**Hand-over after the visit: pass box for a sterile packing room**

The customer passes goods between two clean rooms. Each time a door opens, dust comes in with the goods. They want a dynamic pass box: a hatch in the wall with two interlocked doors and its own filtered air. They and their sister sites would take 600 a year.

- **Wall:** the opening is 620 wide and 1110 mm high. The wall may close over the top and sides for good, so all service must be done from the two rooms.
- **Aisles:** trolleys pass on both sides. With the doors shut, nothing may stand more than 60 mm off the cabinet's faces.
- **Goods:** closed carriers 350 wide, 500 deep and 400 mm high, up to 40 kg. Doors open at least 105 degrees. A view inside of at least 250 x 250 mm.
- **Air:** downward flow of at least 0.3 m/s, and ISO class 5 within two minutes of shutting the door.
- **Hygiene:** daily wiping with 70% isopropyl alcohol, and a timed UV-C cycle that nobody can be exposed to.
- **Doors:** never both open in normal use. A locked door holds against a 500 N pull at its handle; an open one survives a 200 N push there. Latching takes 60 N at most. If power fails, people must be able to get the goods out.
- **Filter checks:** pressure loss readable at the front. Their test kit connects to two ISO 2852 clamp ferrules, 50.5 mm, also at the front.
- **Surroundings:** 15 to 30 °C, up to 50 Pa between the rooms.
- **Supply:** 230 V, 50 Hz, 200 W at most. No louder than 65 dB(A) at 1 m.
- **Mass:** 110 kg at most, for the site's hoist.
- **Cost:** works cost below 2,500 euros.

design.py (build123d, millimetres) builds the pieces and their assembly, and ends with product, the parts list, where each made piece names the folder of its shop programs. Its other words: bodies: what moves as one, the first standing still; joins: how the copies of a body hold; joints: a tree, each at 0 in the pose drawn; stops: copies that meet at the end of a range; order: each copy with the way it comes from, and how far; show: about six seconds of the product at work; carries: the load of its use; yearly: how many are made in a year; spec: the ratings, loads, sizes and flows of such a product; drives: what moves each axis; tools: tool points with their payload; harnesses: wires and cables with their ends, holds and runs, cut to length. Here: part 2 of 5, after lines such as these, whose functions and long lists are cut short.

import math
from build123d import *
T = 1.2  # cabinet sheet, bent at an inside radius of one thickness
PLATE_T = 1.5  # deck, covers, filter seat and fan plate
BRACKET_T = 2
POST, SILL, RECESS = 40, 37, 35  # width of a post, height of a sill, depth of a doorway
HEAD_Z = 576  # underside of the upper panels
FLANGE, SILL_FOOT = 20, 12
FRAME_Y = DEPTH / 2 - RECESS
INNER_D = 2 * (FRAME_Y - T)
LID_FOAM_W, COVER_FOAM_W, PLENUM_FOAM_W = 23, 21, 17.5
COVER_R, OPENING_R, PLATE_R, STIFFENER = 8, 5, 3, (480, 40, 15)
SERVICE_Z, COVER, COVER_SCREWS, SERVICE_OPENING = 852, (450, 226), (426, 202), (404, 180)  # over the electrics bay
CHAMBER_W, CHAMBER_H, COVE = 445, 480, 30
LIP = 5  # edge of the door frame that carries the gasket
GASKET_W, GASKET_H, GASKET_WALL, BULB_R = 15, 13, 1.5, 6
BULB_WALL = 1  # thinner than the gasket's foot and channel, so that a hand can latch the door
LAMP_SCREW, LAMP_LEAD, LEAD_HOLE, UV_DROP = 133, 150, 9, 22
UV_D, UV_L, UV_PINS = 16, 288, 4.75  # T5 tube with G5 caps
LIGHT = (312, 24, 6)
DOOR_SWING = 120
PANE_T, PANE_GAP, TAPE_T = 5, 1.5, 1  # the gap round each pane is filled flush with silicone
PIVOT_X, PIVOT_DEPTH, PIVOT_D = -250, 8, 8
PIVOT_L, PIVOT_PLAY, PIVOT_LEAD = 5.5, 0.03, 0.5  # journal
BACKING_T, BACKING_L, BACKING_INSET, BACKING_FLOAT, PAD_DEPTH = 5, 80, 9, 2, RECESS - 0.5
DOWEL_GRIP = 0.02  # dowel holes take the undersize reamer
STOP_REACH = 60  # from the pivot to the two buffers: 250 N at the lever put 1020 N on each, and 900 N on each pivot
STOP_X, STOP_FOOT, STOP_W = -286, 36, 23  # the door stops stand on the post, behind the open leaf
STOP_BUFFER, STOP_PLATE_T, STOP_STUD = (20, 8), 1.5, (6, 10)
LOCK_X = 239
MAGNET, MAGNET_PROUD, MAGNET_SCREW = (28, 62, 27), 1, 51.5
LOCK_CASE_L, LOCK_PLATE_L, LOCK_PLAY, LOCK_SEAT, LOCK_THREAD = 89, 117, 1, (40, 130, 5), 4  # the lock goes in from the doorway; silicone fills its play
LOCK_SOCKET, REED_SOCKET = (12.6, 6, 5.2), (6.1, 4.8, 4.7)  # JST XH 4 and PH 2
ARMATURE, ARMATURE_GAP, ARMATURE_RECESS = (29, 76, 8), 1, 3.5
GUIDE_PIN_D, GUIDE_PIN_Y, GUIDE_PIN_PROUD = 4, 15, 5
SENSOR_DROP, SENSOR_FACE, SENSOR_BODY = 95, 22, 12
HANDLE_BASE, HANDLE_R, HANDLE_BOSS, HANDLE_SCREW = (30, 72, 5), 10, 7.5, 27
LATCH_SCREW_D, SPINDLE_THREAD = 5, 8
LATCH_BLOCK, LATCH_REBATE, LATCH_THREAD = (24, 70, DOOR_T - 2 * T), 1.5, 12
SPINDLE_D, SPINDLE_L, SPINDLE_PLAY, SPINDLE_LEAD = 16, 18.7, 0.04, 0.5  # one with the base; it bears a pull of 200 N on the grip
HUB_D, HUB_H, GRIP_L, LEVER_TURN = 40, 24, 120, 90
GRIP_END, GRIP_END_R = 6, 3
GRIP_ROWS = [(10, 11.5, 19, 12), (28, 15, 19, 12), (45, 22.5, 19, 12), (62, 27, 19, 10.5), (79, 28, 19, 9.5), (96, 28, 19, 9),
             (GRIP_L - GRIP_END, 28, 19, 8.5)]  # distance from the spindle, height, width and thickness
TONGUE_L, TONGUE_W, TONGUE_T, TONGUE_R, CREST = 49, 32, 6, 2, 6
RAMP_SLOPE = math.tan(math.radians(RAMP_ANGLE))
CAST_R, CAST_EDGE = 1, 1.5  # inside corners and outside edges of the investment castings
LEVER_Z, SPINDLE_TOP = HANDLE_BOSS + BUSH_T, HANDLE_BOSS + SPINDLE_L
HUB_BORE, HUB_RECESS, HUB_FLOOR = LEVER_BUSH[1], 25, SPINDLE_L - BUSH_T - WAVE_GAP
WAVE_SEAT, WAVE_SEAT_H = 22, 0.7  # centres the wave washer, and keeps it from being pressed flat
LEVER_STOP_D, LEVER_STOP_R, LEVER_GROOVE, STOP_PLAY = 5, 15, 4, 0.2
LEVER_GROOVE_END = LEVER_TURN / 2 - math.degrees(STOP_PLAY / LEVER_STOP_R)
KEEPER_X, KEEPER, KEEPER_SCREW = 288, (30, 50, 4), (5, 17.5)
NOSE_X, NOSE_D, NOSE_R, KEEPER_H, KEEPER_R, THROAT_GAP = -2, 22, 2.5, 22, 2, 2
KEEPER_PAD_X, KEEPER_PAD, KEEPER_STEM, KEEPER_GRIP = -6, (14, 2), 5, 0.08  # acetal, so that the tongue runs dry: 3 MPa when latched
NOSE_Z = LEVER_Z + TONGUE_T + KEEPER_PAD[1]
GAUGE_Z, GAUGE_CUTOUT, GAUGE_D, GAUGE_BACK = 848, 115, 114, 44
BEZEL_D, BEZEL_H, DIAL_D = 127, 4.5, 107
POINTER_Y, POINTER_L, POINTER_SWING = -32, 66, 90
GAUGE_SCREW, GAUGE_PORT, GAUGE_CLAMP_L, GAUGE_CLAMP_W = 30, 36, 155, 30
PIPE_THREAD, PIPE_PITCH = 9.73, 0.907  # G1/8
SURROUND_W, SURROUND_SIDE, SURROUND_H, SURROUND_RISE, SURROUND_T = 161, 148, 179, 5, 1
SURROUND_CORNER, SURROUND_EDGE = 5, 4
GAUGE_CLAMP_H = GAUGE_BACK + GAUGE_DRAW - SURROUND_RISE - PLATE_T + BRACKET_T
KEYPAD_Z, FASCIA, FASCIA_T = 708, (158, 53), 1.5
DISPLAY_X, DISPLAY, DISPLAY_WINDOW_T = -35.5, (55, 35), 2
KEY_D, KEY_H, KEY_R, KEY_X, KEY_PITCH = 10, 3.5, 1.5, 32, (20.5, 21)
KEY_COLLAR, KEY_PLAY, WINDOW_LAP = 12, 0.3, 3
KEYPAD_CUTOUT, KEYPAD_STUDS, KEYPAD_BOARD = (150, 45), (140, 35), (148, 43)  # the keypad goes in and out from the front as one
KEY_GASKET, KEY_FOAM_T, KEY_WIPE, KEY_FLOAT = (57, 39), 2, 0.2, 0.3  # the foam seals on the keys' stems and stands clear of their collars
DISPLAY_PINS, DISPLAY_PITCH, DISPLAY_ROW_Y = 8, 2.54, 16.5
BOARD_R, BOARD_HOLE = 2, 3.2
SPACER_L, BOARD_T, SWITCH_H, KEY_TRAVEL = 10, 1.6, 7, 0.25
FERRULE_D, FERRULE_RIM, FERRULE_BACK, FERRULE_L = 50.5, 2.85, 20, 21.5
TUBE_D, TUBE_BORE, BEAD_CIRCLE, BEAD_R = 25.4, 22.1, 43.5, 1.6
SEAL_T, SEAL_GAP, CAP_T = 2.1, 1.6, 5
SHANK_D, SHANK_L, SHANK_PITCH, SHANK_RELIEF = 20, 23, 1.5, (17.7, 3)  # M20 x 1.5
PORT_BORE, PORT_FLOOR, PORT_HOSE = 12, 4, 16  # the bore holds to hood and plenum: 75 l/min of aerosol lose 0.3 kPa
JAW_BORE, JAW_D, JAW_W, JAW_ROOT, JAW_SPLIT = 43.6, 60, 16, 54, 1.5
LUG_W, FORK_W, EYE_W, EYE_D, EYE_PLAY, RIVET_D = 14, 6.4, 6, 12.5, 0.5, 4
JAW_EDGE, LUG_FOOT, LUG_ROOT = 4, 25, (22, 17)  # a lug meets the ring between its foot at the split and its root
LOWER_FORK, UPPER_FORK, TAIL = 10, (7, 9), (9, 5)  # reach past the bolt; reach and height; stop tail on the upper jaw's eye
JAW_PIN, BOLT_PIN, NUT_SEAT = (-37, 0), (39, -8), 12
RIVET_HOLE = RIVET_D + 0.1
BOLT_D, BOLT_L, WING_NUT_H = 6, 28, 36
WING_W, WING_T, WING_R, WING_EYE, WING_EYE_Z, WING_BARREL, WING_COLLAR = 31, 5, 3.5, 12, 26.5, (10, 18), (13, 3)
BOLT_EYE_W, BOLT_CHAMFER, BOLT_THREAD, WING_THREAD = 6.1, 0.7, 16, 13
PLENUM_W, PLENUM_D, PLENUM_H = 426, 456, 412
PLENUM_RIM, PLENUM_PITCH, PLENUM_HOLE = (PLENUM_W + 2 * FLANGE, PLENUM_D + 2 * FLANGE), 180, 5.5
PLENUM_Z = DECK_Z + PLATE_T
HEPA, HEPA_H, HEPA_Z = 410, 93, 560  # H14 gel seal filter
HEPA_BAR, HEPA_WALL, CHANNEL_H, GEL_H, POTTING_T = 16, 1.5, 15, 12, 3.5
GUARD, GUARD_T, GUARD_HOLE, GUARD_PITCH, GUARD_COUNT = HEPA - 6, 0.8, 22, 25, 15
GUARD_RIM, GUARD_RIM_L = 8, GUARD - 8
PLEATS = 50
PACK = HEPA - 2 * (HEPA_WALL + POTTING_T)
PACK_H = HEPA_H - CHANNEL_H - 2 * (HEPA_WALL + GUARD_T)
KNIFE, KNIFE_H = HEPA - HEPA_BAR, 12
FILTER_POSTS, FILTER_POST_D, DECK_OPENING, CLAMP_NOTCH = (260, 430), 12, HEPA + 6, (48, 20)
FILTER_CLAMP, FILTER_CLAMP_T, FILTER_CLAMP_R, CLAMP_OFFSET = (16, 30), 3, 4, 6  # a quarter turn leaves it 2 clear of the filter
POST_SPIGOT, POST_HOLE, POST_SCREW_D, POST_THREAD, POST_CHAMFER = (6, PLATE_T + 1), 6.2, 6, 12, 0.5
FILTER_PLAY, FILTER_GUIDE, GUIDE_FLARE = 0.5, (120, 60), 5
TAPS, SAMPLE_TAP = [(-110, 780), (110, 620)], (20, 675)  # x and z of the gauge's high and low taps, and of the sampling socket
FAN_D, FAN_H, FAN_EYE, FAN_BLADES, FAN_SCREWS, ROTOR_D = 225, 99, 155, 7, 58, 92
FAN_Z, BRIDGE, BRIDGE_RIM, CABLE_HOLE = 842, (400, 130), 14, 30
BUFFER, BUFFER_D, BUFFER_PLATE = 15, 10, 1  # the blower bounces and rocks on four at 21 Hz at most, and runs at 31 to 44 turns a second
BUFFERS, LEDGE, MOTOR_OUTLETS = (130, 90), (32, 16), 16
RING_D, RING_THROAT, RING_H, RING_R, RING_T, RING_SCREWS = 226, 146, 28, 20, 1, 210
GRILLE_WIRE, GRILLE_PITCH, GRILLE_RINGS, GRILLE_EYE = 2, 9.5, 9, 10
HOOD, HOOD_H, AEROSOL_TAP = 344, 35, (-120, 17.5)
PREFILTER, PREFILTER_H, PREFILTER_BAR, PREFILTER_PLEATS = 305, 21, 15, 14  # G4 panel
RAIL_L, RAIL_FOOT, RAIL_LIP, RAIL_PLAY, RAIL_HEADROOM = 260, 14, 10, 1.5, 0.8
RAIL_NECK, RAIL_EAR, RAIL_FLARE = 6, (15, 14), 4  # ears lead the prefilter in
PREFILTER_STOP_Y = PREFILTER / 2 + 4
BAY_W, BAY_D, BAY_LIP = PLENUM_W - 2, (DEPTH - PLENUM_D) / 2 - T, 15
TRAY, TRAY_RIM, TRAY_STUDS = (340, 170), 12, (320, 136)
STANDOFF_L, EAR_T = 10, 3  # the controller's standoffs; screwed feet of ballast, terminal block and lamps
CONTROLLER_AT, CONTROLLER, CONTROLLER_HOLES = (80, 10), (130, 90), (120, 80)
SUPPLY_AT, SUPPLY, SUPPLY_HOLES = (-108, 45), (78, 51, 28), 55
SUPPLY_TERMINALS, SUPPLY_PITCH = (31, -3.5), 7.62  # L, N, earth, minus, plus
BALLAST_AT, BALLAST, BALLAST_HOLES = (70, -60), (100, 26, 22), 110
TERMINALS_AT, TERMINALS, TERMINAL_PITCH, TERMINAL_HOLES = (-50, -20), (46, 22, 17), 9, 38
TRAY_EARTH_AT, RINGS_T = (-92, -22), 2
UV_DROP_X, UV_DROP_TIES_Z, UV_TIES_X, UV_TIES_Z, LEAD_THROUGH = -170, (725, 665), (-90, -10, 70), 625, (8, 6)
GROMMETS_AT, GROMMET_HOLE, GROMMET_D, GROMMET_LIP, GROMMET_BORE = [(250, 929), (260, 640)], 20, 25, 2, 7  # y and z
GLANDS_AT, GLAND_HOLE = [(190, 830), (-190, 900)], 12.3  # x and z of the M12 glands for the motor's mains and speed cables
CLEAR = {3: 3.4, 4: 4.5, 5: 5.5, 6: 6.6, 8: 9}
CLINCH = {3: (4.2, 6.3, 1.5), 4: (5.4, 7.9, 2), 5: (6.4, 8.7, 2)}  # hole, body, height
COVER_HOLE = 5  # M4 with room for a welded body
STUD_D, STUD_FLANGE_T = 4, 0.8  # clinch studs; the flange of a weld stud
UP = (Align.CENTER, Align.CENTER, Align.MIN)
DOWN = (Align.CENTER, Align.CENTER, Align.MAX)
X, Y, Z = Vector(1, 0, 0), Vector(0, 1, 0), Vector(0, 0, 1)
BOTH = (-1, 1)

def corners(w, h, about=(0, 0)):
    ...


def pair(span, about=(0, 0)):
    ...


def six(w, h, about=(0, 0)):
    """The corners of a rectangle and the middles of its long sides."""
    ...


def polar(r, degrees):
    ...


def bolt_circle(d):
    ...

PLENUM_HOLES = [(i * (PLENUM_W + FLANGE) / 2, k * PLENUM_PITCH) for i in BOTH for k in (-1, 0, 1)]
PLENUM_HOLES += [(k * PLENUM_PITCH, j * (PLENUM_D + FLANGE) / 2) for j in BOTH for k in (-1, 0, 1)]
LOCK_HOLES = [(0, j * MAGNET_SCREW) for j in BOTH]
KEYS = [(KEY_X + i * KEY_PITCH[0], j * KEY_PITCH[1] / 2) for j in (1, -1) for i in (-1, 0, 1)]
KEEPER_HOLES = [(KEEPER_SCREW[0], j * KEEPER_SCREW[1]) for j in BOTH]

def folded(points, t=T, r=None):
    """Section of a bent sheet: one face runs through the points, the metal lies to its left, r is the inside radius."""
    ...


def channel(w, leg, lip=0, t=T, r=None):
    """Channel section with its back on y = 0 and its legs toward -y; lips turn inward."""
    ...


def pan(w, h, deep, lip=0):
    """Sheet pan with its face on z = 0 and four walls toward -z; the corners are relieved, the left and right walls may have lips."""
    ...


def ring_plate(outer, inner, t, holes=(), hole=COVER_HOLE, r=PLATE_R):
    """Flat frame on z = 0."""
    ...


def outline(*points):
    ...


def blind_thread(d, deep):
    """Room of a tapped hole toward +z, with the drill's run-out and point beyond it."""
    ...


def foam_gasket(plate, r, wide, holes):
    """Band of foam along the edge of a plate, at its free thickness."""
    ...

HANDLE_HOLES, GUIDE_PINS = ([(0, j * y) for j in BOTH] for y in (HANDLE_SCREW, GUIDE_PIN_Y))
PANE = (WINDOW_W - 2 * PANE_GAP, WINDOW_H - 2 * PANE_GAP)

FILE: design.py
def stop_seat(along=0, back=0):
    """x and z in a door stop, from the middle of its buffer's seat: along the open leaf, and back from it."""
    (ax, az), (bx, bz) = polar(STOP_REACH + along, DOOR_SWING), polar(PIVOT_DEPTH + STOP_BUFFER[1] + back, DOOR_SWING + 90)
    return PIVOT_X - STOP_X + ax + bx, az + bz - PIVOT_DEPTH


STOP_SEAT = Plane(Plane.XZ.from_local_coords(stop_seat()), Y, X.rotate(Axis.Y, 90 - DOOR_SWING))


def door_stop_casting():
    """Wedge whose foot spans the post from web to web; its seat is parallel to the open leaf."""
    half, top = STOP_FOOT / 2, stop_seat(STOP_W / 2)
    crown = stop_seat(STOP_W / 2, (top[0] + half) / math.sin(math.radians(DOOR_SWING)))
    with BuildPart() as stop:
        extrude(Plane.XZ * outline((-half, 0), (half, 0), stop_seat(-STOP_W / 2), top, crown), STOP_W / 2, both=True)
        fillet(stop.edges().filter_by_position(Axis.Z, CAST_EDGE, STOP_REACH), CAST_EDGE)
    return stop.part


def make_door_stop():
    with BuildPart() as stop:
        add(door_stop_casting())
        with Locations(STOP_SEAT):
            Hole(STOP_STUD[0] / 2)
    return stop.part


LEVER_STOPS = [polar(LEVER_STOP_R, 180 + j * LEVER_TURN / 2) for j in BOTH]  # one for each hand of door


def handle_base_casting():
    wide, long, thick = HANDLE_BASE
    with BuildPart() as base:
        with BuildSketch():
            RectangleRounded(wide, long, HANDLE_R)
        extrude(amount=thick)
        fillet(base.faces().sort_by(Axis.Z)[-1].edges(), CAST_EDGE)
        Cylinder(HUB_D / 2, HANDLE_BOSS, align=UP)
        fillet(base.edges(Select.NEW).filter_by_position(Axis.Z, CAST_R, thick), CAST_R)
        Cylinder((SPINDLE_D - SPINDLE_PLAY) / 2, SPINDLE_TOP, align=UP)
    return base.part


def make_handle_base():
    with BuildPart() as base:
        add(handle_base_casting())
        chamfer(base.faces().sort_by(Axis.Z)[-1].edges(), SPINDLE_LEAD)
        socket = blind_thread(SPINDLE_THREAD, LATCH_THREAD)
        with Locations(Location((0, 0, SPINDLE_TOP), (180, 0, 0))):
            add(socket, mode=Mode.SUBTRACT)
        with Locations(*HANDLE_HOLES):
            Hole(CLEAR[5] / 2)
        with Locations(*LEVER_STOPS):
            Hole((LEVER_STOP_D - DOWEL_GRIP) / 2)
    return base.part


def lever_casting():
    """Tongue toward +x, with a ramp on each side for either hand of door; grip toward -x; the hub's underside on z = 0."""
    half, crest = TONGUE_W / 2, CREST / 2
    edge = TONGUE_T - (half - crest) * RAMP_SLOPE
    with BuildPart() as lever:
        extrude(Plane.YZ * outline((-half, 0), (half, 0), (half, edge), (crest, TONGUE_T), (-crest, TONGUE_T), (-half, edge)), TONGUE_L + 1, dir=X)
        Cylinder(TONGUE_L, HUB_H, align=UP, rotation=(0, 0, 180), mode=Mode.INTERSECT)
        fillet(lever.edges().filter_by(Axis.Z).group_by(Axis.X)[-1], TONGUE_R)
        for x, z, wide, thick in GRIP_ROWS:
            with BuildSketch(Plane.YZ.offset(-x)):
                with Locations((0, z)):
                    SlotOverall(wide, thick)
        loft()
        extrude(lever.faces().sort_by(Axis.X)[0], GRIP_END)
        fillet(lever.faces().sort_by(Axis.X)[0].edges(), GRIP_END_R)
        with BuildSketch(Plane.YZ) as hub:
            Rectangle(HUB_D / 2, HUB_H, align=Align.MIN)
            fillet(hub.vertices().sort_by_distance((HUB_D / 2, HUB_H))[0], CAST_EDGE)
        revolve(axis=Axis.Z)
        fillet(lever.edges(Select.NEW).filter_by_position(Axis.Z, edge / 4, HUB_H), CAST_R)
    return lever.part


def make_lever():
    """The bore takes the bush, the recess both washers and the screw's head, the groove the stop pin."""
    with BuildPart() as lever:
        add(lever_casting())
        with Locations((0, 0, HUB_H)):
            CounterBoreHole(HUB_BORE / 2, WAVE_SEAT / 2, HUB_H - HUB_FLOOR)
            Hole(HUB_RECESS / 2, HUB_H - HUB_FLOOR - WAVE_SEAT_H)
        with BuildSketch():
            with BuildLine(mode=Mode.PRIVATE) as track:
                CenterArc((0, 0), LEVER_STOP_R, 180 - LEVER_GROOVE_END, 2 * LEVER_GROOVE_END)
            SlotArc(track.edge(), LEVER_STOP_D + 2 * STOP_PLAY)
        extrude(amount=LEVER_GROOVE, mode=Mode.SUBTRACT)
    return lever.part


def keeper_casting():
    """Foot, leaning upstand and a round nose, under which the tongue runs."""
    wide, long, thick = KEEPER
    r, throat = NOSE_D / 2, LOCK_X + TONGUE_L + THROAT_GAP - KEEPER_X
    with BuildPart() as mouth:
        with Locations((throat, 0)):
            Box(wide, long, NOSE_Z, align=(Align.MAX, Align.CENTER, Align.MIN))
        fillet(mouth.faces().sort_by(Axis.X)[-1].edges().sort_by(Axis.Z)[-1], CAST_R)
    with BuildPart() as keeper:
        with BuildSketch():
            with Locations((NOSE_X, 0)):
                Circle(r)
                Rectangle(wide, NOSE_D, align=(Align.MIN, Align.CENTER))
        extrude(amount=KEEPER_H)
        split(bisect_by=Plane((wide / 2, 0, 0), z_dir=(-KEEPER_H, 0, NOSE_X + r - wide / 2)))
        fillet(keeper.faces().sort_by(Axis.Z)[-1].edges(), NOSE_R)
        add(mouth.part, mode=Mode.SUBTRACT)
        with BuildSketch():
            RectangleRounded(wide, long, KEEPER_R)
        extrude(amount=thick)
        fillet(keeper.faces().filter_by(Axis.Z).sort_by(Axis.Z)[1].inner_wires()[0].edges(), CAST_R)
    return keeper.part


def make_keeper():
    with BuildPart() as keeper:
        add(keeper_casting())
        with Locations(*KEEPER_HOLES):
            Hole(CLEAR[5] / 2)
        with Locations((KEEPER_PAD_X, 0, KEEPER_H)):
            Hole(KEEPER_STEM / 2, KEEPER_H - NOSE_Z)
    return keeper.part


KEEPER_CONE = (KEEPER_PAD[0] - CREST) / 2 * RAMP_SLOPE


def make_keeper_pad():
    """Pressed into the nose from below; its cone draws the tongue in, and its shoulder lies on z = 0."""
    rim, high = KEEPER_PAD[0] / 2, KEEPER_PAD[1]
    with BuildPart() as pad:
        revolve(Plane.XZ * outline((0, 0), (rim, 0), (rim, high - KEEPER_CONE), (CREST / 2, high), (0, high)), Axis.Z)
        Cylinder((KEEPER_STEM + KEEPER_GRIP) / 2, KEEPER_H - NOSE_Z, align=DOWN)
        chamfer(pad.faces().sort_by(Axis.Z)[0].edges(), PIVOT_LEAD)
    return pad.part


# ================================================================ instruments; z points out of the panel
def surround_plan(grow=0):
    """Straight sides between two arched ends."""
    half, side, crown = SURROUND_W / 2, SURROUND_SIDE / 2, SURROUND_H / 2
    with BuildSketch() as plan:
        with BuildLine():
            for j in BOTH:
                ThreePointArc((-half, j * side), (0, j * crown), (half, j * side))
                Line((j * half, -side), (j * half, side))
        make_face()
        fillet(plan.vertices(), SURROUND_CORNER)
        if grow:
            offset(amount=grow)
    return plan.sketch


def surround_body(inset):
    with BuildPart() as body:
        extrude(surround_plan(-inset), SURROUND_RISE - inset, dir=Z)
        fillet(body.faces().sort_by(Axis.Z)[-1].edges(), SURROUND_EDGE - inset)
    return body.part


def make_gauge_surround():
    with BuildPart() as surround:
        add(surround_body(0))
        add(surround_body(SURROUND_T), mode=Mode.SUBTRACT)
        Hole(GAUGE_CUTOUT / 2)
    return surround.part


def make_gauge_clamp():
    """Stirrup across the gauge's back; its legs bear on the inside of the panel."""
    half = GAUGE_CLAMP_L / 2
    with BuildPart() as clamp:
        extrude(Plane.XZ * folded([(-half, GAUGE_CLAMP_H), (-half, 0), (half, 0), (half, GAUGE_CLAMP_H)], BRACKET_T), GAUGE_CLAMP_W / 2, both=True)
        with Locations(*pair(2 * GAUGE_SCREW)):
            Hole(CLEAR[4] / 2)
    return clamp.part


def make_fascia():
    with BuildPart() as fascia:
        with BuildSketch():
            RectangleRounded(*FASCIA, 1.5)
            with Locations((DISPLAY_X, 0)):
                RectangleRounded(*DISPLAY, 1, mode=Mode.SUBTRACT)
            with Locations(*KEYS):
                Circle((KEY_D + KEY_PLAY) / 2, mode=Mode.SUBTRACT)
        extrude(amount=FASCIA_T)
    return fascia.part


def make_display_window():
    return ring_plate([side + 2 * WINDOW_LAP for side in DISPLAY], None, DISPLAY_WINDOW_T, r=1)


def make_key_gasket():
    return ring_plate(KEY_GASKET, None, KEY_FOAM_T, [(x - KEY_X, y) for x, y in KEYS], KEY_D - KEY_WIPE)


KEYPAD_DEPTH, KEY_SEAT = STUD_FLANGE_T + SPACER_L, KEY_FOAM_T + KEY_FLOAT
KEY_L, KEY_FOOT = KEY_H + KEY_SEAT, KEYPAD_DEPTH - SWITCH_H - KEY_SEAT


def make_key():
    """The collar's shoulder lies on z = 0."""
    with BuildPart() as key:
        Cylinder(KEY_D / 2, KEY_L, align=UP)
        fillet(key.faces().sort_by(Axis.Z)[-1].edges(), KEY_R)
        Cylinder(KEY_COLLAR / 2, KEY_FOOT, align=DOWN)
    return key.part


def make_keypad_board():
    with BuildPart() as board:
        add(ring_plate(KEYPAD_BOARD, None, BOARD_T, six(*KEYPAD_STUDS), BOARD_HOLE, BOARD_R))
        with Locations((DISPLAY_X, DISPLAY_ROW_Y)), GridLocations(DISPLAY_PITCH, 1, DISPLAY_PINS, 1):
            Hole(0.5)
    return board.part


def make_controller_board():
    return ring_plate(CONTROLLER, None, BOARD_T, six(*CONTROLLER_HOLES), BOARD_HOLE, BOARD_R)


TRAY_M3_NUTS = pair(BALLAST_HOLES, BALLAST_AT) + pair(TERMINAL_HOLES, TERMINALS_AT)


def make_electrical_tray():
    long, high = TRAY
    section = folded([(-high / 2, TRAY_RIM), (-high / 2, -BRACKET_T), (high / 2, -BRACKET_T), (high / 2, TRAY_RIM)], BRACKET_T)
    with BuildPart() as tray:
        extrude(Plane.YZ * section, long / 2, both=True)
        with BuildSketch():
            with Locations(*corners(*TRAY_STUDS)):
                Circle(COVER_HOLE / 2)
            with Locations(*six(*CONTROLLER_HOLES, CONTROLLER_AT), *TRAY_M3_NUTS):
                Circle(CLINCH[3][0] / 2)
            with Locations(*pair(SUPPLY_HOLES, SUPPLY_AT)):
                Circle(CLEAR[3] / 2)
            with Locations(TRAY_EARTH_AT):
                Circle(STUD_D / 2)
        extrude(amount=-BRACKET_T, mode=Mode.SUBTRACT)
    return tray.part


def bay_wall(holes=()):
    """Closes an end of the electrics bay, in the cabinet's y and z; its slot straddles the top of the door frame."""
    near, far, roof = PLENUM_D / 2, PLENUM_D / 2 + BAY_D, PLENUM_Z + PLENUM_H - T
    frame, head, over = INNER_D / 2, HEAD_Z + T, HEAD_Z + FLANGE
    with BuildPart() as wall:
        with BuildSketch(Plane.YZ) as plan:
            add(outline((near, PLENUM_Z), (frame, PLENUM_Z), (frame, over), (frame + PLATE_T, over), (frame + PLATE_T, head), (far, head), (far, roof), (near, roof)))
            fillet([plan.vertices().sort_by_distance(corner)[0] for corner in ((far, head), (near, roof))], T)
            if holes:
                with Locations(*holes):
                    Circle(GROMMET_HOLE / 2, mode=Mode.SUBTRACT)
        extrude(amount=PLATE_T)
    return wall.part


def make_left_bay_wall():
    """Notched over the hinge backing."""
    with BuildPart() as wall:
        add(bay_wall())
        with Locations((0, FRAME_Y, HEAD_Z + T)):
            Box(PLATE_T, RECESS - BACKING_INSET, BACKING_T, align=Align.MIN, mode=Mode.SUBTRACT)
    return wall.part


def make_right_bay_wall():
    return bay_wall(GROMMETS_AT)


# ================================================================ test ports; ISO 2852, 50.5 flange on 25.4 tube
def flange_thickness(r):
    return FERRULE_RIM + (FERRULE_D / 2 - r) * math.tan(math.radians(FERRULE_BACK))


def make_ferrule():
    """The shoulder that seats on the panel lies on z = 0."""
    rim, tube, shank, neck, relief = FERRULE_D / 2, TUBE_D / 2, SHANK_D / 2, SHANK_RELIEF[0] / 2, SHANK_RELIEF[1]
    profile = outline((0, -SHANK_L), (shank, -SHANK_L), (shank, -relief), (neck, -relief), (neck, 0), (tube, 0), (tube, FERRULE_L - flange_thickness(tube)),
                      (rim, FERRULE_L - FERRULE_RIM), (rim, FERRULE_L), (0, FERRULE_L))
    with BuildPart() as ferrule:
        revolve(Plane.XZ * profile, Axis.Z)
        chamfer(ferrule.faces().sort_by(Axis.Z)[0].edges(), shank - neck)
        with Locations((0, 0, FERRULE_L)):
            CounterBoreHole(PORT_BORE / 2, TUBE_BORE / 2, FERRULE_L - PORT_FLOOR)
            Torus(BEAD_CIRCLE / 2, BEAD_R, mode=Mode.SUBTRACT)
    return ferrule.part


CAP_CROWN = FERRULE_D - 2 * (CAP_T - FERRULE_RIM) / math.tan(math.radians(FERRULE_BACK))


def make_port_cap():
    rim = FERRULE_D / 2
    with BuildPart() as cap:
        revolve(Plane.XZ * outline((0, 0), (rim, 0), (rim, FERRULE_RIM), (CAP_CROWN / 2, CAP_T), (0, CAP_T)), Axis.Z)
        Torus(BEAD_CIRCLE / 2, BEAD_R, mode=Mode.SUBTRACT)
    return cap.part


def jaw_room():
    """Bore of the clamp, and the V groove that takes both flanges."""
    bore, root = JAW_BORE / 2, JAW_ROOT / 2
    mouth, floor = (SEAL_GAP / 2 + flange_thickness(r) for r in (bore, root))
    with BuildPart() as room:
        with BuildSketch(Plane.XZ) as profile:
            add(outline((0, -JAW_W), (bore, -JAW_W), (bore, -mouth), (root, -floor), (root, floor), (bore, mouth), (bore, JAW_W), (0, JAW_W)))
            fillet(profile.vertices().group_by(Axis.X)[-1], CAST_R)
        revolve(axis=Axis.Z)
    return room.part


def jaw(side, lugs):
    """Half ring on the side of y given, with its lugs."""
    bore, out = JAW_BORE / 2, JAW_D / 2
    with BuildPart() as half:
        with BuildSketch(Plane.XZ) as ring:
            with Locations((bore, 0)):
                Rectangle(out - bore, JAW_W, align=(Align.MIN, Align.CENTER))
            fillet(ring.vertices().group_by(Axis.X)[-1], JAW_EDGE)
        revolve(axis=Axis.Z)
        split(bisect_by=Plane((0, side * JAW_SPLIT, 0), z_dir=(0, side, 0)))
        add(lugs)
        add(jaw_room(), mode=Mode.SUBTRACT)
    return half.part


def lower_jaw_casting():
    (hx, hy), (bx, by), (rx, ry), eye = JAW_PIN, BOLT_PIN, LUG_ROOT, EYE_D / 2
    tip, floor = bx + LOWER_FORK, by - BOLT_D / 2
    with BuildPart() as fork:  # its floor stops the swing bolt
        with BuildSketch():
            with Locations(BOLT_PIN):
                Circle(eye + EYE_PLAY)
            with Locations((bx - eye - EYE_PLAY, by), (bx, floor)):
                Rectangle(JAW_D, JAW_D, align=Align.MIN)
        extrude(amount=FORK_W / 2, both=True)
        fillet(fork.faces().filter_by(Axis.Z).edges(), CAST_R)
    with BuildPart() as lugs:
        with BuildSketch():
            with Locations(JAW_PIN, BOLT_PIN):
                Circle(eye)
            add(outline((hx - eye / 2, hy - 0.8 * eye), (hx + 2, -2 * eye), (-rx, -ry), (-LUG_FOOT, -JAW_SPLIT), (hx, -JAW_SPLIT)))
            add(outline((rx, -ry), (tip, -ry), (tip, floor), (bx + eye / 2, -JAW_SPLIT), (LUG_FOOT, -JAW_SPLIT)))
        extrude(amount=LUG_W / 2, both=True)
        with BuildSketch():  # the floor of this fork stops the upper jaw
            with Locations(JAW_PIN):
                Circle(eye + EYE_PLAY)
            with Locations((hx + TAIL[1] / 2, hy)):
                Rectangle(JAW_D, JAW_D, align=(Align.MAX, Align.CENTER))
        extrude(amount=FORK_W / 2, both=True, mode=Mode.SUBTRACT)
        add(fork.part, mode=Mode.SUBTRACT)
    return jaw(-1, lugs.part)


def upper_jaw_casting():
    (hx, hy), bx, (rx, ry), (reach, high), eye = JAW_PIN, BOLT_PIN[0], LUG_ROOT, UPPER_FORK, EYE_D / 2
    with BuildPart() as lugs:
        with BuildSketch():
            with Locations(JAW_PIN):
                Circle(eye)
                Rectangle(*TAIL, align=(Align.MAX, Align.CENTER))
            add(outline((hx, JAW_SPLIT), (-LUG_FOOT, JAW_SPLIT), (-rx, ry), (hx - eye / 2, hy + 0.8 * eye)))
        extrude(amount=EYE_W / 2, both=True)
        with BuildSketch() as fork:
            add(outline((LUG_FOOT, NUT_SEAT - high), (bx + reach, NUT_SEAT - high), (bx + reach, NUT_SEAT), (JAW_D / 2, NUT_SEAT), (rx, ry)))
            fillet(fork.vertices().group_by(Axis.X)[-1], CAST_EDGE)
        extrude(amount=LUG_W / 2, both=True)
        with Locations((bx - BOLT_D / 2 - 2 * EYE_PLAY, 0)):
            Box(JAW_D, JAW_D, FORK_W, align=(Align.MIN, Align.CENTER, Align.CENTER), mode=Mode.SUBTRACT)
    return jaw(1, lugs.part)


def pinned(casting, *pins):
    with BuildPart() as half:
        add(casting)
        with Locations(*pins):
            Hole(RIVET_HOLE / 2)
    return half.part


def make_lower_clamp_half():
    return pinned(lower_jaw_casting(), JAW_PIN, BOLT_PIN)


def make_upper_clamp_half():
    return pinned(upper_jaw_casting(), JAW_PIN)


def make_swing_bolt():
    """M6 eye bolt along z, its eye about the y axis."""
    with BuildPart() as bolt:
        Sphere(EYE_D / 2)
        Box(2 * EYE_D, BOLT_EYE_W, 2 * EYE_D, mode=Mode.INTERSECT)
        Cylinder(BOLT_D / 2, BOLT_L, align=UP)
        chamfer(bolt.faces().sort_by(Axis.Z)[-1].edges(), BOLT_CHAMFER)
        with Locations(Plane.XZ):
            Hole(RIVET_HOLE / 2)
    return bolt.part


def wing_nut_casting():
    half, top, barrel, neck, collar, rim = WING_W / 2, WING_NUT_H, WING_BARREL[0] / 2, WING_BARREL[1], WING_COLLAR[0] / 2, WING_COLLAR[1]
    with BuildPart() as nut:
        with BuildSketch(Plane.XZ) as wing:
            add(outline((0, neck - 2), (barrel - 1, neck - 2), (half, WING_EYE_Z), (half, top - 1), (0, top)))
            fillet(wing.vertices().group_by(Axis.X)[-1], WING_R)
            mirror(about=Plane.YZ)
        extrude(amount=WING_T / 2, both=True)
        revolve(Plane.XZ * outline((0, 0), (collar, 0), (collar, rim), (barrel, rim + 2), (barrel, neck), (barrel - rim, neck + rim), (0, neck + rim)), Axis.Z)
        with Locations(Location((0, 0, WING_EYE_Z), (90, 0, 0))):
            Hole(WING_EYE / 2)
    return nut.part


def make_wing_nut():
    with BuildPart() as nut:
        add(wing_nut_casting())
        add(blind_thread(BOLT_D, WING_THREAD), mode=Mode.SUBTRACT)
    return nut.part


# ================================================================ plenum and filters
def plenum_wall(length, ears, holes=(), flange=FLANGE, lip=0):
    """Wall with its outer face on y = 0 and its top flange toward -y; ears lengthen the flange over the corners."""
    edge = [(T - flange, PLENUM_H), (T - flange, PLENUM_H - T + lip)] if lip else [(-flange, PLENUM_H)]
    with BuildPart() as wall:
        extrude(Plane.YZ * folded([(T, 0), (T, PLENUM_H), *edge]), length / 2 + ears, both=True)
        with Locations(*pair(length + ears)):
            Box(ears, 2 * T, PLENUM_H, align=UP, mode=Mode.SUBTRACT)
        with Locations((0, -FLANGE / 2, PLENUM_H)), GridLocations(PLENUM_PITCH, 1, 3, 1):
            Hole(CLINCH[4][0] / 2, T)
        for x, z, d in holes:
            with Locations(Location((x, 0, z - PLENUM_Z), (90, 0, 0))):
                Hole(d / 2, T)
    return wall.part


def make_plenum_side():
    return plenum_wall(PLENUM_D - 2 * T, 2 * T)


def make_plenum_front():
    return plenum_wall(PLENUM_W, FLANGE, [*((*tap, CLINCH[5][0]) for tap in TAPS), (*SAMPLE_TAP, PORT_HOSE)])


def make_plenum_rear():
    """Its flange runs on to the rear panel as the roof of the electrics bay."""
    studs = [(x, z, STUD_D) for x, z in corners(*TRAY_STUDS, (0, SERVICE_Z))]
    return plenum_wall(PLENUM_W, FLANGE, [*studs, *((-x, z, GLAND_HOLE) for x, z in GLANDS_AT)], BAY_D, BAY_LIP)


def make_filter_seat():
    clear = HEPA - 2 * HEPA_BAR
    return ring_plate((PLENUM_W - 2 * T, PLENUM_D - 2 * T), (clear, clear), PLATE_T, corners(*FILTER_POSTS), POST_HOLE, r=0.5)


def make_knife_edge():
    """Half of the square blade that dips into the filter's gel."""
    with BuildPart() as knife:
        extrude(channel(KNIFE + T, (KNIFE + T) / 2), KNIFE_H, dir=-Z)
    return knife.part


def make_filter_post():
    with BuildPart() as post:
        Cylinder(FILTER_POST_D / 2, HEPA_H, align=UP)
        Cylinder(POST_SPIGOT[0] / 2, HEPA_H + POST_SPIGOT[1], align=UP)
        for end in (0, -1):
            chamfer(post.faces().sort_by(Axis.Z)[end].edges(), POST_CHAMFER)
        add(blind_thread(POST_SCREW_D, POST_THREAD), mode=Mode.SUBTRACT)
    return post.part


def make_filter_guide():
    """Leaf on a plenum side that leads the filter onto the knife edge; its back lies on y = 0."""
    long, high = FILTER_GUIDE
    reach = (PLENUM_W - HEPA) / 2 - 2 * T - FILTER_PLAY
    with BuildPart() as guide:
        extrude(Plane.YZ * folded([(reach, high), (reach, 2 * high / 3), (0, high / 3), (0, 0)]), long / 2, both=True)
    return guide.part


def make_filter_end_guide():
    """Stands off the plenum's front or rear, and centres the filter between the posts; its back lies on y = 0."""
    long, high = FILTER_GUIDE
    reach = (PLENUM_D - HEPA) / 2 - 2 * T - FILTER_PLAY
    section = [(0, high), (0, 2 * high / 3), (reach, 2 * high / 3), (reach, high / 3), (reach - GUIDE_FLARE, 0)]
    with BuildPart() as guide:
        extrude(Plane.YZ * folded(section), long / 2, both=True)
    return guide.part


def make_filter_clamp():
    with BuildPart() as clamp:
        with BuildSketch():
            with Locations((0, -CLAMP_OFFSET)):
                RectangleRounded(*FILTER_CLAMP, FILTER_CLAMP_R)
            Circle(CLEAR[POST_SCREW_D] / 2, mode=Mode.SUBTRACT)
        extrude(amount=FILTER_CLAMP_T)
    return clamp.part


def make_fan_ledge():
    """Channel from side to side of the plenum; its top lies on z = 0."""
    with BuildPart() as ledge:
        extrude(Plane.YZ * channel(*LEDGE, t=PLATE_T), PLENUM_W / 2 - T, both=True)
        with Locations(*pair(BUFFERS[0])):
            Hole(COVER_HOLE / 2)
    return ledge.part


def make_fan_bridge():
    """Reaches far past its buffers, which slows the blower's rocking."""
    with BuildPart() as bridge:
        extrude(Plane.YZ * channel(BRIDGE[1], BRIDGE_RIM, t=BRACKET_T), BRIDGE[0] / 2, both=True)
        with Locations(*corners(*BUFFERS)):
            Hole(COVER_HOLE / 2)
        with Locations(*bolt_circle(FAN_SCREWS)):
            Hole(CLEAR[4] / 2)
        Hole(CABLE_HOLE / 2)
    return bridge.part


def make_fan_plate():
    with BuildPart() as plate:
        add(ring_plate(PLENUM_RIM, None, PLATE_T, PLENUM_HOLES, PLENUM_HOLE))
        Hole(RING_THROAT / 2 + RING_R + RING_T)
        with Locations(*bolt_circle(RING_SCREWS)):
            Hole(CLINCH[4][0] / 2)
    return plate.part

def make_plenum_gasket():
    return foam_gasket(PLENUM_RIM, PLATE_R, PLENUM_FOAM_W, PLENUM_HOLES)


def make_inlet_ring():
    """Bell mouth; the underside of its flange lies on z = 0."""
    section = folded([(RING_D / 2, RING_T), (RING_THROAT / 2, RING_T), (RING_THROAT / 2, RING_T - RING_H)], RING_T, RING_R)
    with BuildPart() as ring:
        revolve(Plane.XZ * section, Axis.Z)
        with Locations(*bolt_circle(RING_SCREWS)):
            Hole(CLEAR[4] / 2)
    return ring.part


def make_prefilter_hood():
    clear = PREFILTER - 2 * PREFILTER_BAR
    with BuildPart() as hood:
        add(pan(HOOD, HOOD, HOOD_H))
        with BuildSketch():
            RectangleRounded(clear, clear, OPENING_R)
            with Locations((0, PREFILTER_STOP_Y)):
                Circle(CLINCH[4][0] / 2)
        extrude(amount=-T, mode=Mode.SUBTRACT)
        with Locations(Location((AEROSOL_TAP[0], -HOOD / 2, AEROSOL_TAP[1] - HOOD_H), (90, 0, 0))):
            Hole(PORT_HOSE / 2, T)
    return hood.part


def make_prefilter_rail():
    """Z section whose web ends in two flared ears; the filter lies toward +y."""
    high, neck, (ear, wide) = PREFILTER_H + RAIL_HEADROOM, RAIL_L / 2 + RAIL_NECK, RAIL_EAR
    ears = folded([(neck + ear, -RAIL_FLARE), (neck, 0), (-neck, 0), (-neck - ear, -RAIL_FLARE)])
    with BuildPart() as rail:
        extrude(Plane.YZ * folded([(-RAIL_FOOT, 0), (0, 0), (0, high), (RAIL_LIP, high)]), RAIL_L / 2, both=True)
        extrude(Plane.XY.offset((high + T) / 2) * ears, wide / 2, both=True)
    return rail.part


# ================================================================ bought units
def make_pane():
    return ring_plate(PANE, None, PANE_T, r=1)


def make_door_gasket():
    """Hollow bulb, at its free height, on a channel that grips the frame's lip; the frame's face lies on z = 0."""
    w, inset = GASKET_WALL, LIP + GASKET_WALL
    wide = CHAMBER_W - 2 * inset
    with BuildSketch() as opening:
        RectangleRounded(wide, CHAMBER_H - 2 * inset, COVE - inset)
    with BuildPart() as gasket:
        with BuildSketch(Plane((wide / 2, 0, 0), x_dir=X, z_dir=-Y)) as bulb:
            Rectangle(GASKET_W, GASKET_H, align=Align.MIN)
            fillet(bulb.vertices().group_by(Axis.Y)[-1], BULB_R)
            Rectangle(w, T + w, align=(Align.MIN, Align.MAX))
            with Locations((0, -T)):
                Rectangle(inset - 0.5, w, align=(Align.MIN, Align.MAX))
        sweep(path=opening.wire())
        with BuildSketch(Plane((wide / 2 + BULB_WALL, 0, w), x_dir=X, z_dir=-Y)):
            RectangleRounded(GASKET_W - 2 * BULB_WALL, GASKET_H - w - BULB_WALL, BULB_R - BULB_WALL, align=Align.MIN)
        sweep(path=opening.wire(), mode=Mode.SUBTRACT)
    return gasket.part


def magnet_poles():
    with BuildSketch() as poles:
        Rectangle(10, MAGNET[1] - 12)
        with Locations(*pair(MAGNET[0] - 7.5)):
            Rectangle(4.5, MAGNET[1] - 12)
    return poles.sketch


def make_lock_magnet():
    """Potted coil and bond sensor, with a socket in the back; its face lies on z = 0."""
    with BuildPart() as magnet:
        Box(*MAGNET, align=DOWN)
        with BuildSketch(Plane.XY.offset(-MAGNET[2])):
            RectangleRounded(MAGNET[0], LOCK_CASE_L, PLATE_R)
        extrude(amount=MAGNET[2] - MAGNET_PROUD - T)
        with Locations((0, 0, -MAGNET[2])):
            Box(*LOCK_SOCKET, align=UP, mode=Mode.SUBTRACT)
        add(make_lock_core(), mode=Mode.SUBTRACT)
    return magnet.part


def make_lock_ear():
    """One of the lock's two ears, which lie in the door frame's cut-out."""
    with BuildPart() as plate:
        add(ring_plate((MAGNET[0], LOCK_PLATE_L), None, PLATE_T, LOCK_HOLES, CLEAR[LOCK_THREAD]))
        split(bisect_by=Plane.XZ.offset(MAGNET[1] / 2))
    return plate.part


def make_lock_core():
    with BuildPart() as core:
        extrude(magnet_poles(), -16)
        with Locations((0, 0, -16)):
            Box(MAGNET[0] - 3, MAGNET[1] - 12, 4, align=DOWN)
    return core.part


def make_armature():
    with BuildPart() as armature:
        with BuildSketch():
            RectangleRounded(*ARMATURE[:2], 1.5)
        extrude(amount=ARMATURE[2])
        chamfer(armature.faces().sort_by(Axis.Z)[-1].edges(), 0.5)
        with Locations((0, 0, ARMATURE[2])):
            CounterBoreHole(3, 6.5, ARMATURE_RECESS)
        with Locations((0, GUIDE_PIN_Y), (0, -GUIDE_PIN_Y)):
            Hole(GUIDE_PIN_D / 2 + 0.25, GUIDE_PIN_PROUD)
    return armature.part


def make_sensor(body_l, socket=None):
    """Reed switch or its magnet: a plug under a flat round face, with two wings that spring out behind the sheet."""
    r = SENSOR_BODY / 2 - 0.1
    with BuildPart() as sensor:
        Cylinder(SENSOR_FACE / 2, 2, align=UP)
        chamfer(sensor.faces().sort_by(Axis.Z)[-1].edges(), 1)
        Cylinder(r, body_l, align=DOWN)
        with Locations(*pair(2 * r)):
            Box(4, 4, 11, align=DOWN, mode=Mode.SUBTRACT)
        for i in BOTH:
            wing = [(r - 1.1, -11), (r - 0.3, -11), (r + 0.6, -T - 0.05), (r - 0.2, -T - 0.05)]
            extrude(Plane.XZ * outline(*[(i * x, z) for x, z in wing]), 1.5, both=True)
        if socket:
            with Locations((0, 0, -body_l)):
                Box(*socket, align=UP, mode=Mode.SUBTRACT)
    return sensor.part


DIAL_DEPTH = 4  # under the bezel's seat


def make_gauge_case():
    """The bezel's seat lies on z = 0."""
    body, bezel, dial = GAUGE_D / 2, BEZEL_D / 2, DIAL_D / 2
    with BuildPart() as case:
        with BuildSketch(Plane.XZ) as profile:
            add(outline((0, -GAUGE_BACK), (body, -GAUGE_BACK), (body, 0), (bezel, 0), (bezel, BEZEL_H), (dial + 1.5, BEZEL_H), (dial, BEZEL_H - 1.5),
                        (dial, -DIAL_DEPTH), (0, -DIAL_DEPTH)))
            fillet(profile.vertices().sort_by_distance((bezel, BEZEL_H))[0], 4)
        revolve(axis=Axis.Z)
        with Locations((0, POINTER_Y, -DIAL_DEPTH)):
            Hole(2.05, 14)
        with Locations((0, 0, -GAUGE_BACK)):
            with Locations(*pair(2 * GAUGE_SCREW)):
                Hole(2, 9)
            with Locations((0, GAUGE_PORT), (0, -GAUGE_PORT)):
                Hole(PIPE_THREAD / 2, 9)
    return case.part


def make_gauge_dial():
    """Scale plate with 25 divisions of 20 Pa."""
    with BuildPart() as dial:
        with BuildSketch():
            Circle(DIAL_D / 2 - 2)
            with Locations((0, -15)):
                Rectangle(DIAL_D, DIAL_D, align=(Align.CENTER, Align.MAX), mode=Mode.SUBTRACT)
        extrude(amount=1)
        with BuildSketch(Plane.XY.offset(1)):
            for count, long in ((26, 4), (6, 8)):
                with Locations((0, POINTER_Y)), PolarLocations(POINTER_L - 4, count, 90 - POINTER_SWING / 2, POINTER_SWING, endpoint=True):
                    Rectangle(long, 0.7, align=(Align.MAX, Align.CENTER))
        extrude(amount=-0.4, mode=Mode.SUBTRACT)
    return dial.part


def make_gauge_pointer():
    with BuildPart() as pointer:
        extrude(outline((0, -1.2), (POINTER_L - 6, -0.4), (POINTER_L - 6, 0.4), (0, 1.2)), 0.5, dir=Z)
        Cylinder(3.5, 0.5, align=UP)
        Cylinder(3.5, 2, align=DOWN)
        Cylinder(2, 15, align=DOWN)
    return pointer.part


def make_gauge_lens():
    """Clear cover with the boss of the zero screw at its foot."""
    with BuildPart() as lens:
        Cylinder(DIAL_D / 2, 2.5, align=DOWN)
        with Locations((0, 9 - DIAL_D / 2)):
            Cylinder(4.5, 2, align=UP)
            with Locations((0, 0, 2)):
                Box(6, 1, 2, mode=Mode.SUBTRACT)
    return lens.part


def make_port_seal():
    with BuildPart() as seal:
        Cylinder(FERRULE_D / 2, SEAL_T)
        Hole(TUBE_BORE / 2 + 0.3)
        with Locations((0, 0, SEAL_GAP / 2), (0, 0, -SEAL_GAP / 2)):
            Torus(BEAD_CIRCLE / 2, BEAD_R - 0.1)
    return seal.part


def make_display():
    with BuildPart() as display:
        Box(DISPLAY[0] + 3, DISPLAY[1] + 3, 8, align=UP)
        with Locations((0, DISPLAY_ROW_Y)), GridLocations(DISPLAY_PITCH, 1, DISPLAY_PINS, 1):
            Box(0.6, 0.6, 3, align=DOWN)
    return display.part


def make_tact_switch():
    with BuildPart() as body:
        Box(6, 6, 3.5, align=UP)
        with Locations((0, 2.25), (0, -2.25)):
            Box(9, 0.7, 0.3, align=UP)
        with Locations((0, 0, 3.5)):
            Hole(1.8, 0.8 + KEY_TRAVEL)
    return body.part


def make_tact_button():
    with BuildPart() as button:
        with Locations((0, 0, SWITCH_H)):
            Cylinder(1.75, SWITCH_H - 2.7, align=DOWN)
    return button.part


def make_blower_stator():
    """Flange, bearing tube and windings of the external-rotor motor; its mounting face lies on z = 0."""
    with BuildPart() as stator:
        revolve(Plane.XZ * outline((0, 0), (37.5, 0), (37.5, 18), (14, 18), (14, 24), (40, 24), (40, 60), (14, 60), (14, 66), (4.03, 66), (4.03, 10), (0, 10)), Axis.Z)
        with Locations(*pair(MOTOR_OUTLETS)):
            Cylinder(4.5, 6, align=DOWN)  # cable outlets
        with Locations(*bolt_circle(FAN_SCREWS)):
            Hole(2, 8)
    return stator.part


def make_blower_rotor():
    """Cup round the stator, on a shaft in the bearing tube."""
    cup = ROTOR_D / 2
    with BuildPart() as rotor:
        revolve(Plane.XZ * outline((0, 12), (4, 12), (4, 66), (40.4, 66), (40.4, 20), (cup, 20), (cup, 66), (cup - 4, 70), (0, 70)), Axis.Z)
    return rotor.part


def make_blower_impeller():
    """Hub, back plate, seven backward-curved blades and the shroud."""
    rim, eye, cup, plate, outlet = FAN_D / 2, FAN_EYE / 2, ROTOR_D / 2, 26, 88
    with BuildPart() as rotor:
        revolve(Plane.XZ * outline((cup, plate - 2), (rim, plate - 2), (rim, plate), (cup + 5, plate), (cup + 2, 50), (cup, 50)), Axis.Z)
        with BuildSketch(mode=Mode.PRIVATE) as blade:
            with BuildLine():
                ThreePointArc(polar(eye + 3, 0), polar(96, 19), polar(rim - 1, 35))
                Line(polar(rim - 1, 35), polar(rim - 1, 37))
                ThreePointArc(polar(rim - 1, 37), polar(96, 21.5), polar(eye + 3, 3))
                Line(polar(eye + 3, 3), polar(eye + 3, 0))
            make_face()
        with BuildSketch(Plane.XY.offset(plate)):
            with PolarLocations(0, FAN_BLADES):
                add(blade.sketch)
        extrude(amount=outlet - plate, dir=Z)
        revolve(Plane.XZ * folded([(eye, FAN_H), (eye, outlet), (rim, outlet)], 2, 1), Axis.Z)
    return rotor.part


def make_finger_guard():
    """Wire rings welded onto four spokes with flattened eyes."""
    r = GRILLE_WIRE / 2
    with BuildPart() as guard:
        with Locations(*bolt_circle(RING_SCREWS)):
            Cylinder(GRILLE_EYE / 2, GRILLE_WIRE, align=UP)
        with Locations((0, 0, r)), PolarLocations(GRILLE_PITCH - GRILLE_WIRE, 4, 45):
            Cylinder(0.9 * r, RING_SCREWS / 2 - GRILLE_PITCH, rotation=(0, 90, 0), align=UP)
        with Locations((0, 0, 2.5 * r)):
            for k in range(1, GRILLE_RINGS + 1):
                Torus(k * GRILLE_PITCH, r)
        with Locations(*bolt_circle(RING_SCREWS)):
            Hole(CLEAR[4] / 2)
    return guard.part


def make_buffer_plate():
    with BuildPart() as plate:
        Cylinder(BUFFER_D / 2 - 0.3, BUFFER_PLATE, align=UP)
        Cylinder(2, 10, align=DOWN)
    return plate.part


def make_buffer_rubber():
    with BuildPart() as rubber:
        with Locations((0, 0, BUFFER / 2)):
            Cylinder(BUFFER_D / 2, BUFFER - 2 * BUFFER_PLATE)
    return rubber.part


def make_stop_buffer_stud():
    with BuildPart() as stud:
        Cylinder(STOP_BUFFER[0] / 2, STOP_PLATE_T, align=UP)
        Cylinder(STOP_STUD[0] / 2, STOP_STUD[1], align=DOWN)
        chamfer(stud.faces().sort_by(Axis.Z)[0].edges(), 0.6)
    return stud.part


def make_stop_buffer():
    d, high = STOP_BUFFER
    with BuildPart() as rubber:
        with Locations((0, 0, high)):
            Cylinder(d / 2, high - STOP_PLATE_T, align=DOWN)
        fillet(rubber.faces().sort_by(Axis.Z)[-1].edges(), 1)
    return rubber.part


def pleated(size, high, pleats, t):
    ridge = [(size * (k / (2 * pleats) - 0.5), (high - t) * (k % 2)) for k in range(2 * pleats + 1)]
    with BuildPart() as pack:
        extrude(Plane.XZ * outline(*ridge, *[(x, z + t) for x, z in ridge[::-1]]), size / 2, both=True)
    return pack.part


def guard_tray():
    """Its face lies on z = 0; four folded rims toward -z hold the punched field flat."""
    with BuildPart() as tray:
        for plane in (Plane.XZ, Plane.YZ):
            extrude(plane * channel(GUARD, GUARD_RIM, t=GUARD_T), GUARD_RIM_L / 2, both=True)
    return tray.part


def make_hepa_guard():
    with BuildPart() as guard:
        add(guard_tray())
        with BuildSketch():
            with GridLocations(GUARD_PITCH, GUARD_PITCH, GUARD_COUNT, GUARD_COUNT):
                Rectangle(GUARD_HOLE, GUARD_HOLE)
        extrude(amount=-GUARD_T, mode=Mode.SUBTRACT)
    return guard.part


def square_band(outer, wide, high):
    with BuildPart() as band:
        with BuildSketch():
            Rectangle(outer, outer)
            Rectangle(outer - 2 * wide, outer - 2 * wide, mode=Mode.SUBTRACT)
        extrude(amount=high)
    return band.part


def make_hepa_frame():
    """Sealed at its corners, with the gel channel on top and a ledge for the guard below."""
    with BuildPart() as frame:
        add(square_band(HEPA, HEPA_BAR, HEPA_H))
        for z, wide, high in ((HEPA_WALL, HEPA_BAR, PACK_H + 2 * GUARD_T), (HEPA_H - CHANNEL_H, HEPA_BAR - 2 * HEPA_WALL, CHANNEL_H)):
            add(Pos(0, 0, z) * square_band(HEPA - 2 * HEPA_WALL, wide, high), mode=Mode.SUBTRACT)
    return frame.part


PACK_FACES = [Location((0, 0, -GUARD_T), (180, 0, 0)), Location((0, 0, PACK_H + GUARD_T))]


def make_hepa_potting():
    """Seals the pack to its frame and beds the rims of both guards."""
    with BuildPart() as potting:
        add(Pos(0, 0, -GUARD_T) * square_band(HEPA - 2 * HEPA_WALL, POTTING_T, PACK_H + 2 * GUARD_T))
        tray = guard_tray()
        with Locations(*PACK_FACES):
            add(tray, mode=Mode.SUBTRACT)
    return potting.part


def make_hepa_gel_seal():
    return square_band(HEPA - 2 * HEPA_WALL, HEPA_BAR - 2 * HEPA_WALL, GEL_H)


def make_hepa_media():
    return pleated(PACK, PACK_H, PLEATS, 12)


def make_prefilter_frame():
    with BuildPart() as frame:
        add(square_band(PREFILTER, PREFILTER_BAR, PREFILTER_H))
        add(Pos(0, 0, T) * square_band(PREFILTER - 2 * T, PREFILTER_BAR, PREFILTER_H - 2 * T), mode=Mode.SUBTRACT)
    return frame.part


def make_prefilter_media():
    return pleated(PREFILTER - 2 * T, PREFILTER_H - 2 * T, PREFILTER_PLEATS, 5)


def make_uv_tube():
    with BuildPart() as tube:
        Cylinder(UV_D / 2, UV_L, rotation=(0, 90, 0))
        with Locations((0, 0, UV_PINS / 2), (0, 0, -UV_PINS / 2)):
            Cylinder(1.2, UV_L + 14, rotation=(0, 90, 0))
    return tube.part


def make_lamp_holder():
    """G5 push-in holder; its foot lies on z = 0 and points to -x, its lead-through stands on the z axis."""
    inner = UV_L / 2 + 0.5 - LAMP_LEAD
    with BuildPart() as holder:
        with BuildSketch(Plane.YZ.offset(inner)):
            Rectangle(18, UV_DROP, align=(Align.CENTER, Align.MAX))
            with Locations((0, -UV_DROP)):
                Circle(9)
        extrude(amount=11)
        Box(LAMP_LEAD - LAMP_SCREW + 6, 18, EAR_T, align=(Align.MAX, Align.CENTER, Align.MAX))
        Cylinder(LEAD_THROUGH[0] / 2, LEAD_THROUGH[1], align=UP)
        with BuildSketch(Plane.YZ.offset(inner)):
            with Locations((0, -UV_DROP)):
                SlotCenterToCenter(UV_PINS, 2.4, rotation=90)
                Rectangle(1.7, 10, align=(Align.CENTER, Align.MAX))
        extrude(amount=7.5, mode=Mode.SUBTRACT)
        with Locations((LAMP_SCREW - LAMP_LEAD, 0)):
            Hole(CLEAR[3] / 2, EAR_T)
    return holder.part


def make_chamber_light():
    with BuildPart() as light:
        Box(*LIGHT, align=DOWN)
        fillet(light.faces().sort_by(Axis.Z)[0].edges(), 2)
        with Locations(*pair(2 * LAMP_LEAD)):
            Cylinder(LEAD_THROUGH[0] / 2, LEAD_THROUGH[1], align=UP)
        with Locations(Location((0, 0, -LIGHT[2]), (180, 0, 0))), Locations(*pair(2 * LAMP_SCREW)):
            CounterBoreHole(CLEAR[3] / 2, 3.5, LIGHT[2] - EAR_T)
    return light.part


def make_power_supply():
    (long, wide, high), step, pitch = SUPPLY, 14, SUPPLY_PITCH
    with BuildPart() as supply:
        with Locations((-step / 2, 0)):
            Box(long - step, wide, high, align=UP)
            with Locations((0, 0, high)), GridLocations(8, 8, 6, 4):
                Hole(2.5, 1)
        Box(long, wide, 1.5, align=UP)
        with Locations(SUPPLY_TERMINALS):
            Box(step - 2, 5 * pitch + 1.5, high - 13, align=UP)
            with GridLocations(1, pitch, 1, 6):
                Box(step - 2, 1.5, high - 5, align=UP)
            with GridLocations(1, pitch, 1, 5):
                Cylinder(2.7, high - 10.5, align=UP)
        with Locations(*pair(SUPPLY_HOLES)):
            Hole(1.5, 2)
    return supply.part


def make_ballast():
    with BuildPart() as ballast:
        Box(*BALLAST, align=UP)
        chamfer(ballast.faces().sort_by(Axis.Z)[-1].edges(), 1.5)
        add(ring_plate((BALLAST_HOLES + 10, BALLAST[1]), None, EAR_T, pair(BALLAST_HOLES), CLEAR[3]))
    return ballast.part


def make_terminal_block():
    long, wide, high = TERMINALS
    with BuildPart() as block:
        add(ring_plate((long, wide), None, EAR_T, pair(TERMINAL_HOLES), CLEAR[3], r=1))
        Box(3 * TERMINAL_PITCH, wide, 9, align=UP)
        with GridLocations(TERMINAL_PITCH, 1, 4, 1):
            Box(1.5, wide, high, align=UP)
        with GridLocations(TERMINAL_PITCH, wide / 2, 3, 2):
            Cylinder(2.8, 11.5, align=UP)
    return block.part


ROCKER_Y, SOCKET_Y, SOCKET_PINS, INLET_DEPTH, TAB_L = 14, -13.5, [(-7, -2), (7, -2), (0, 2)], 24, 8
SWITCH_TABS, EARTH_TAB = pair(8, (0, ROCKER_Y + 3.5)), (0, SOCKET_Y + SOCKET_PINS[2][1])
SOCKET_OUTLINE = [(-12.3, -8.3), (12.3, -8.3), (12.3, 3.3), (7.3, 8.3), (-7.3, 8.3), (-12.3, 3.3)]
BUZZER_TABS = 7
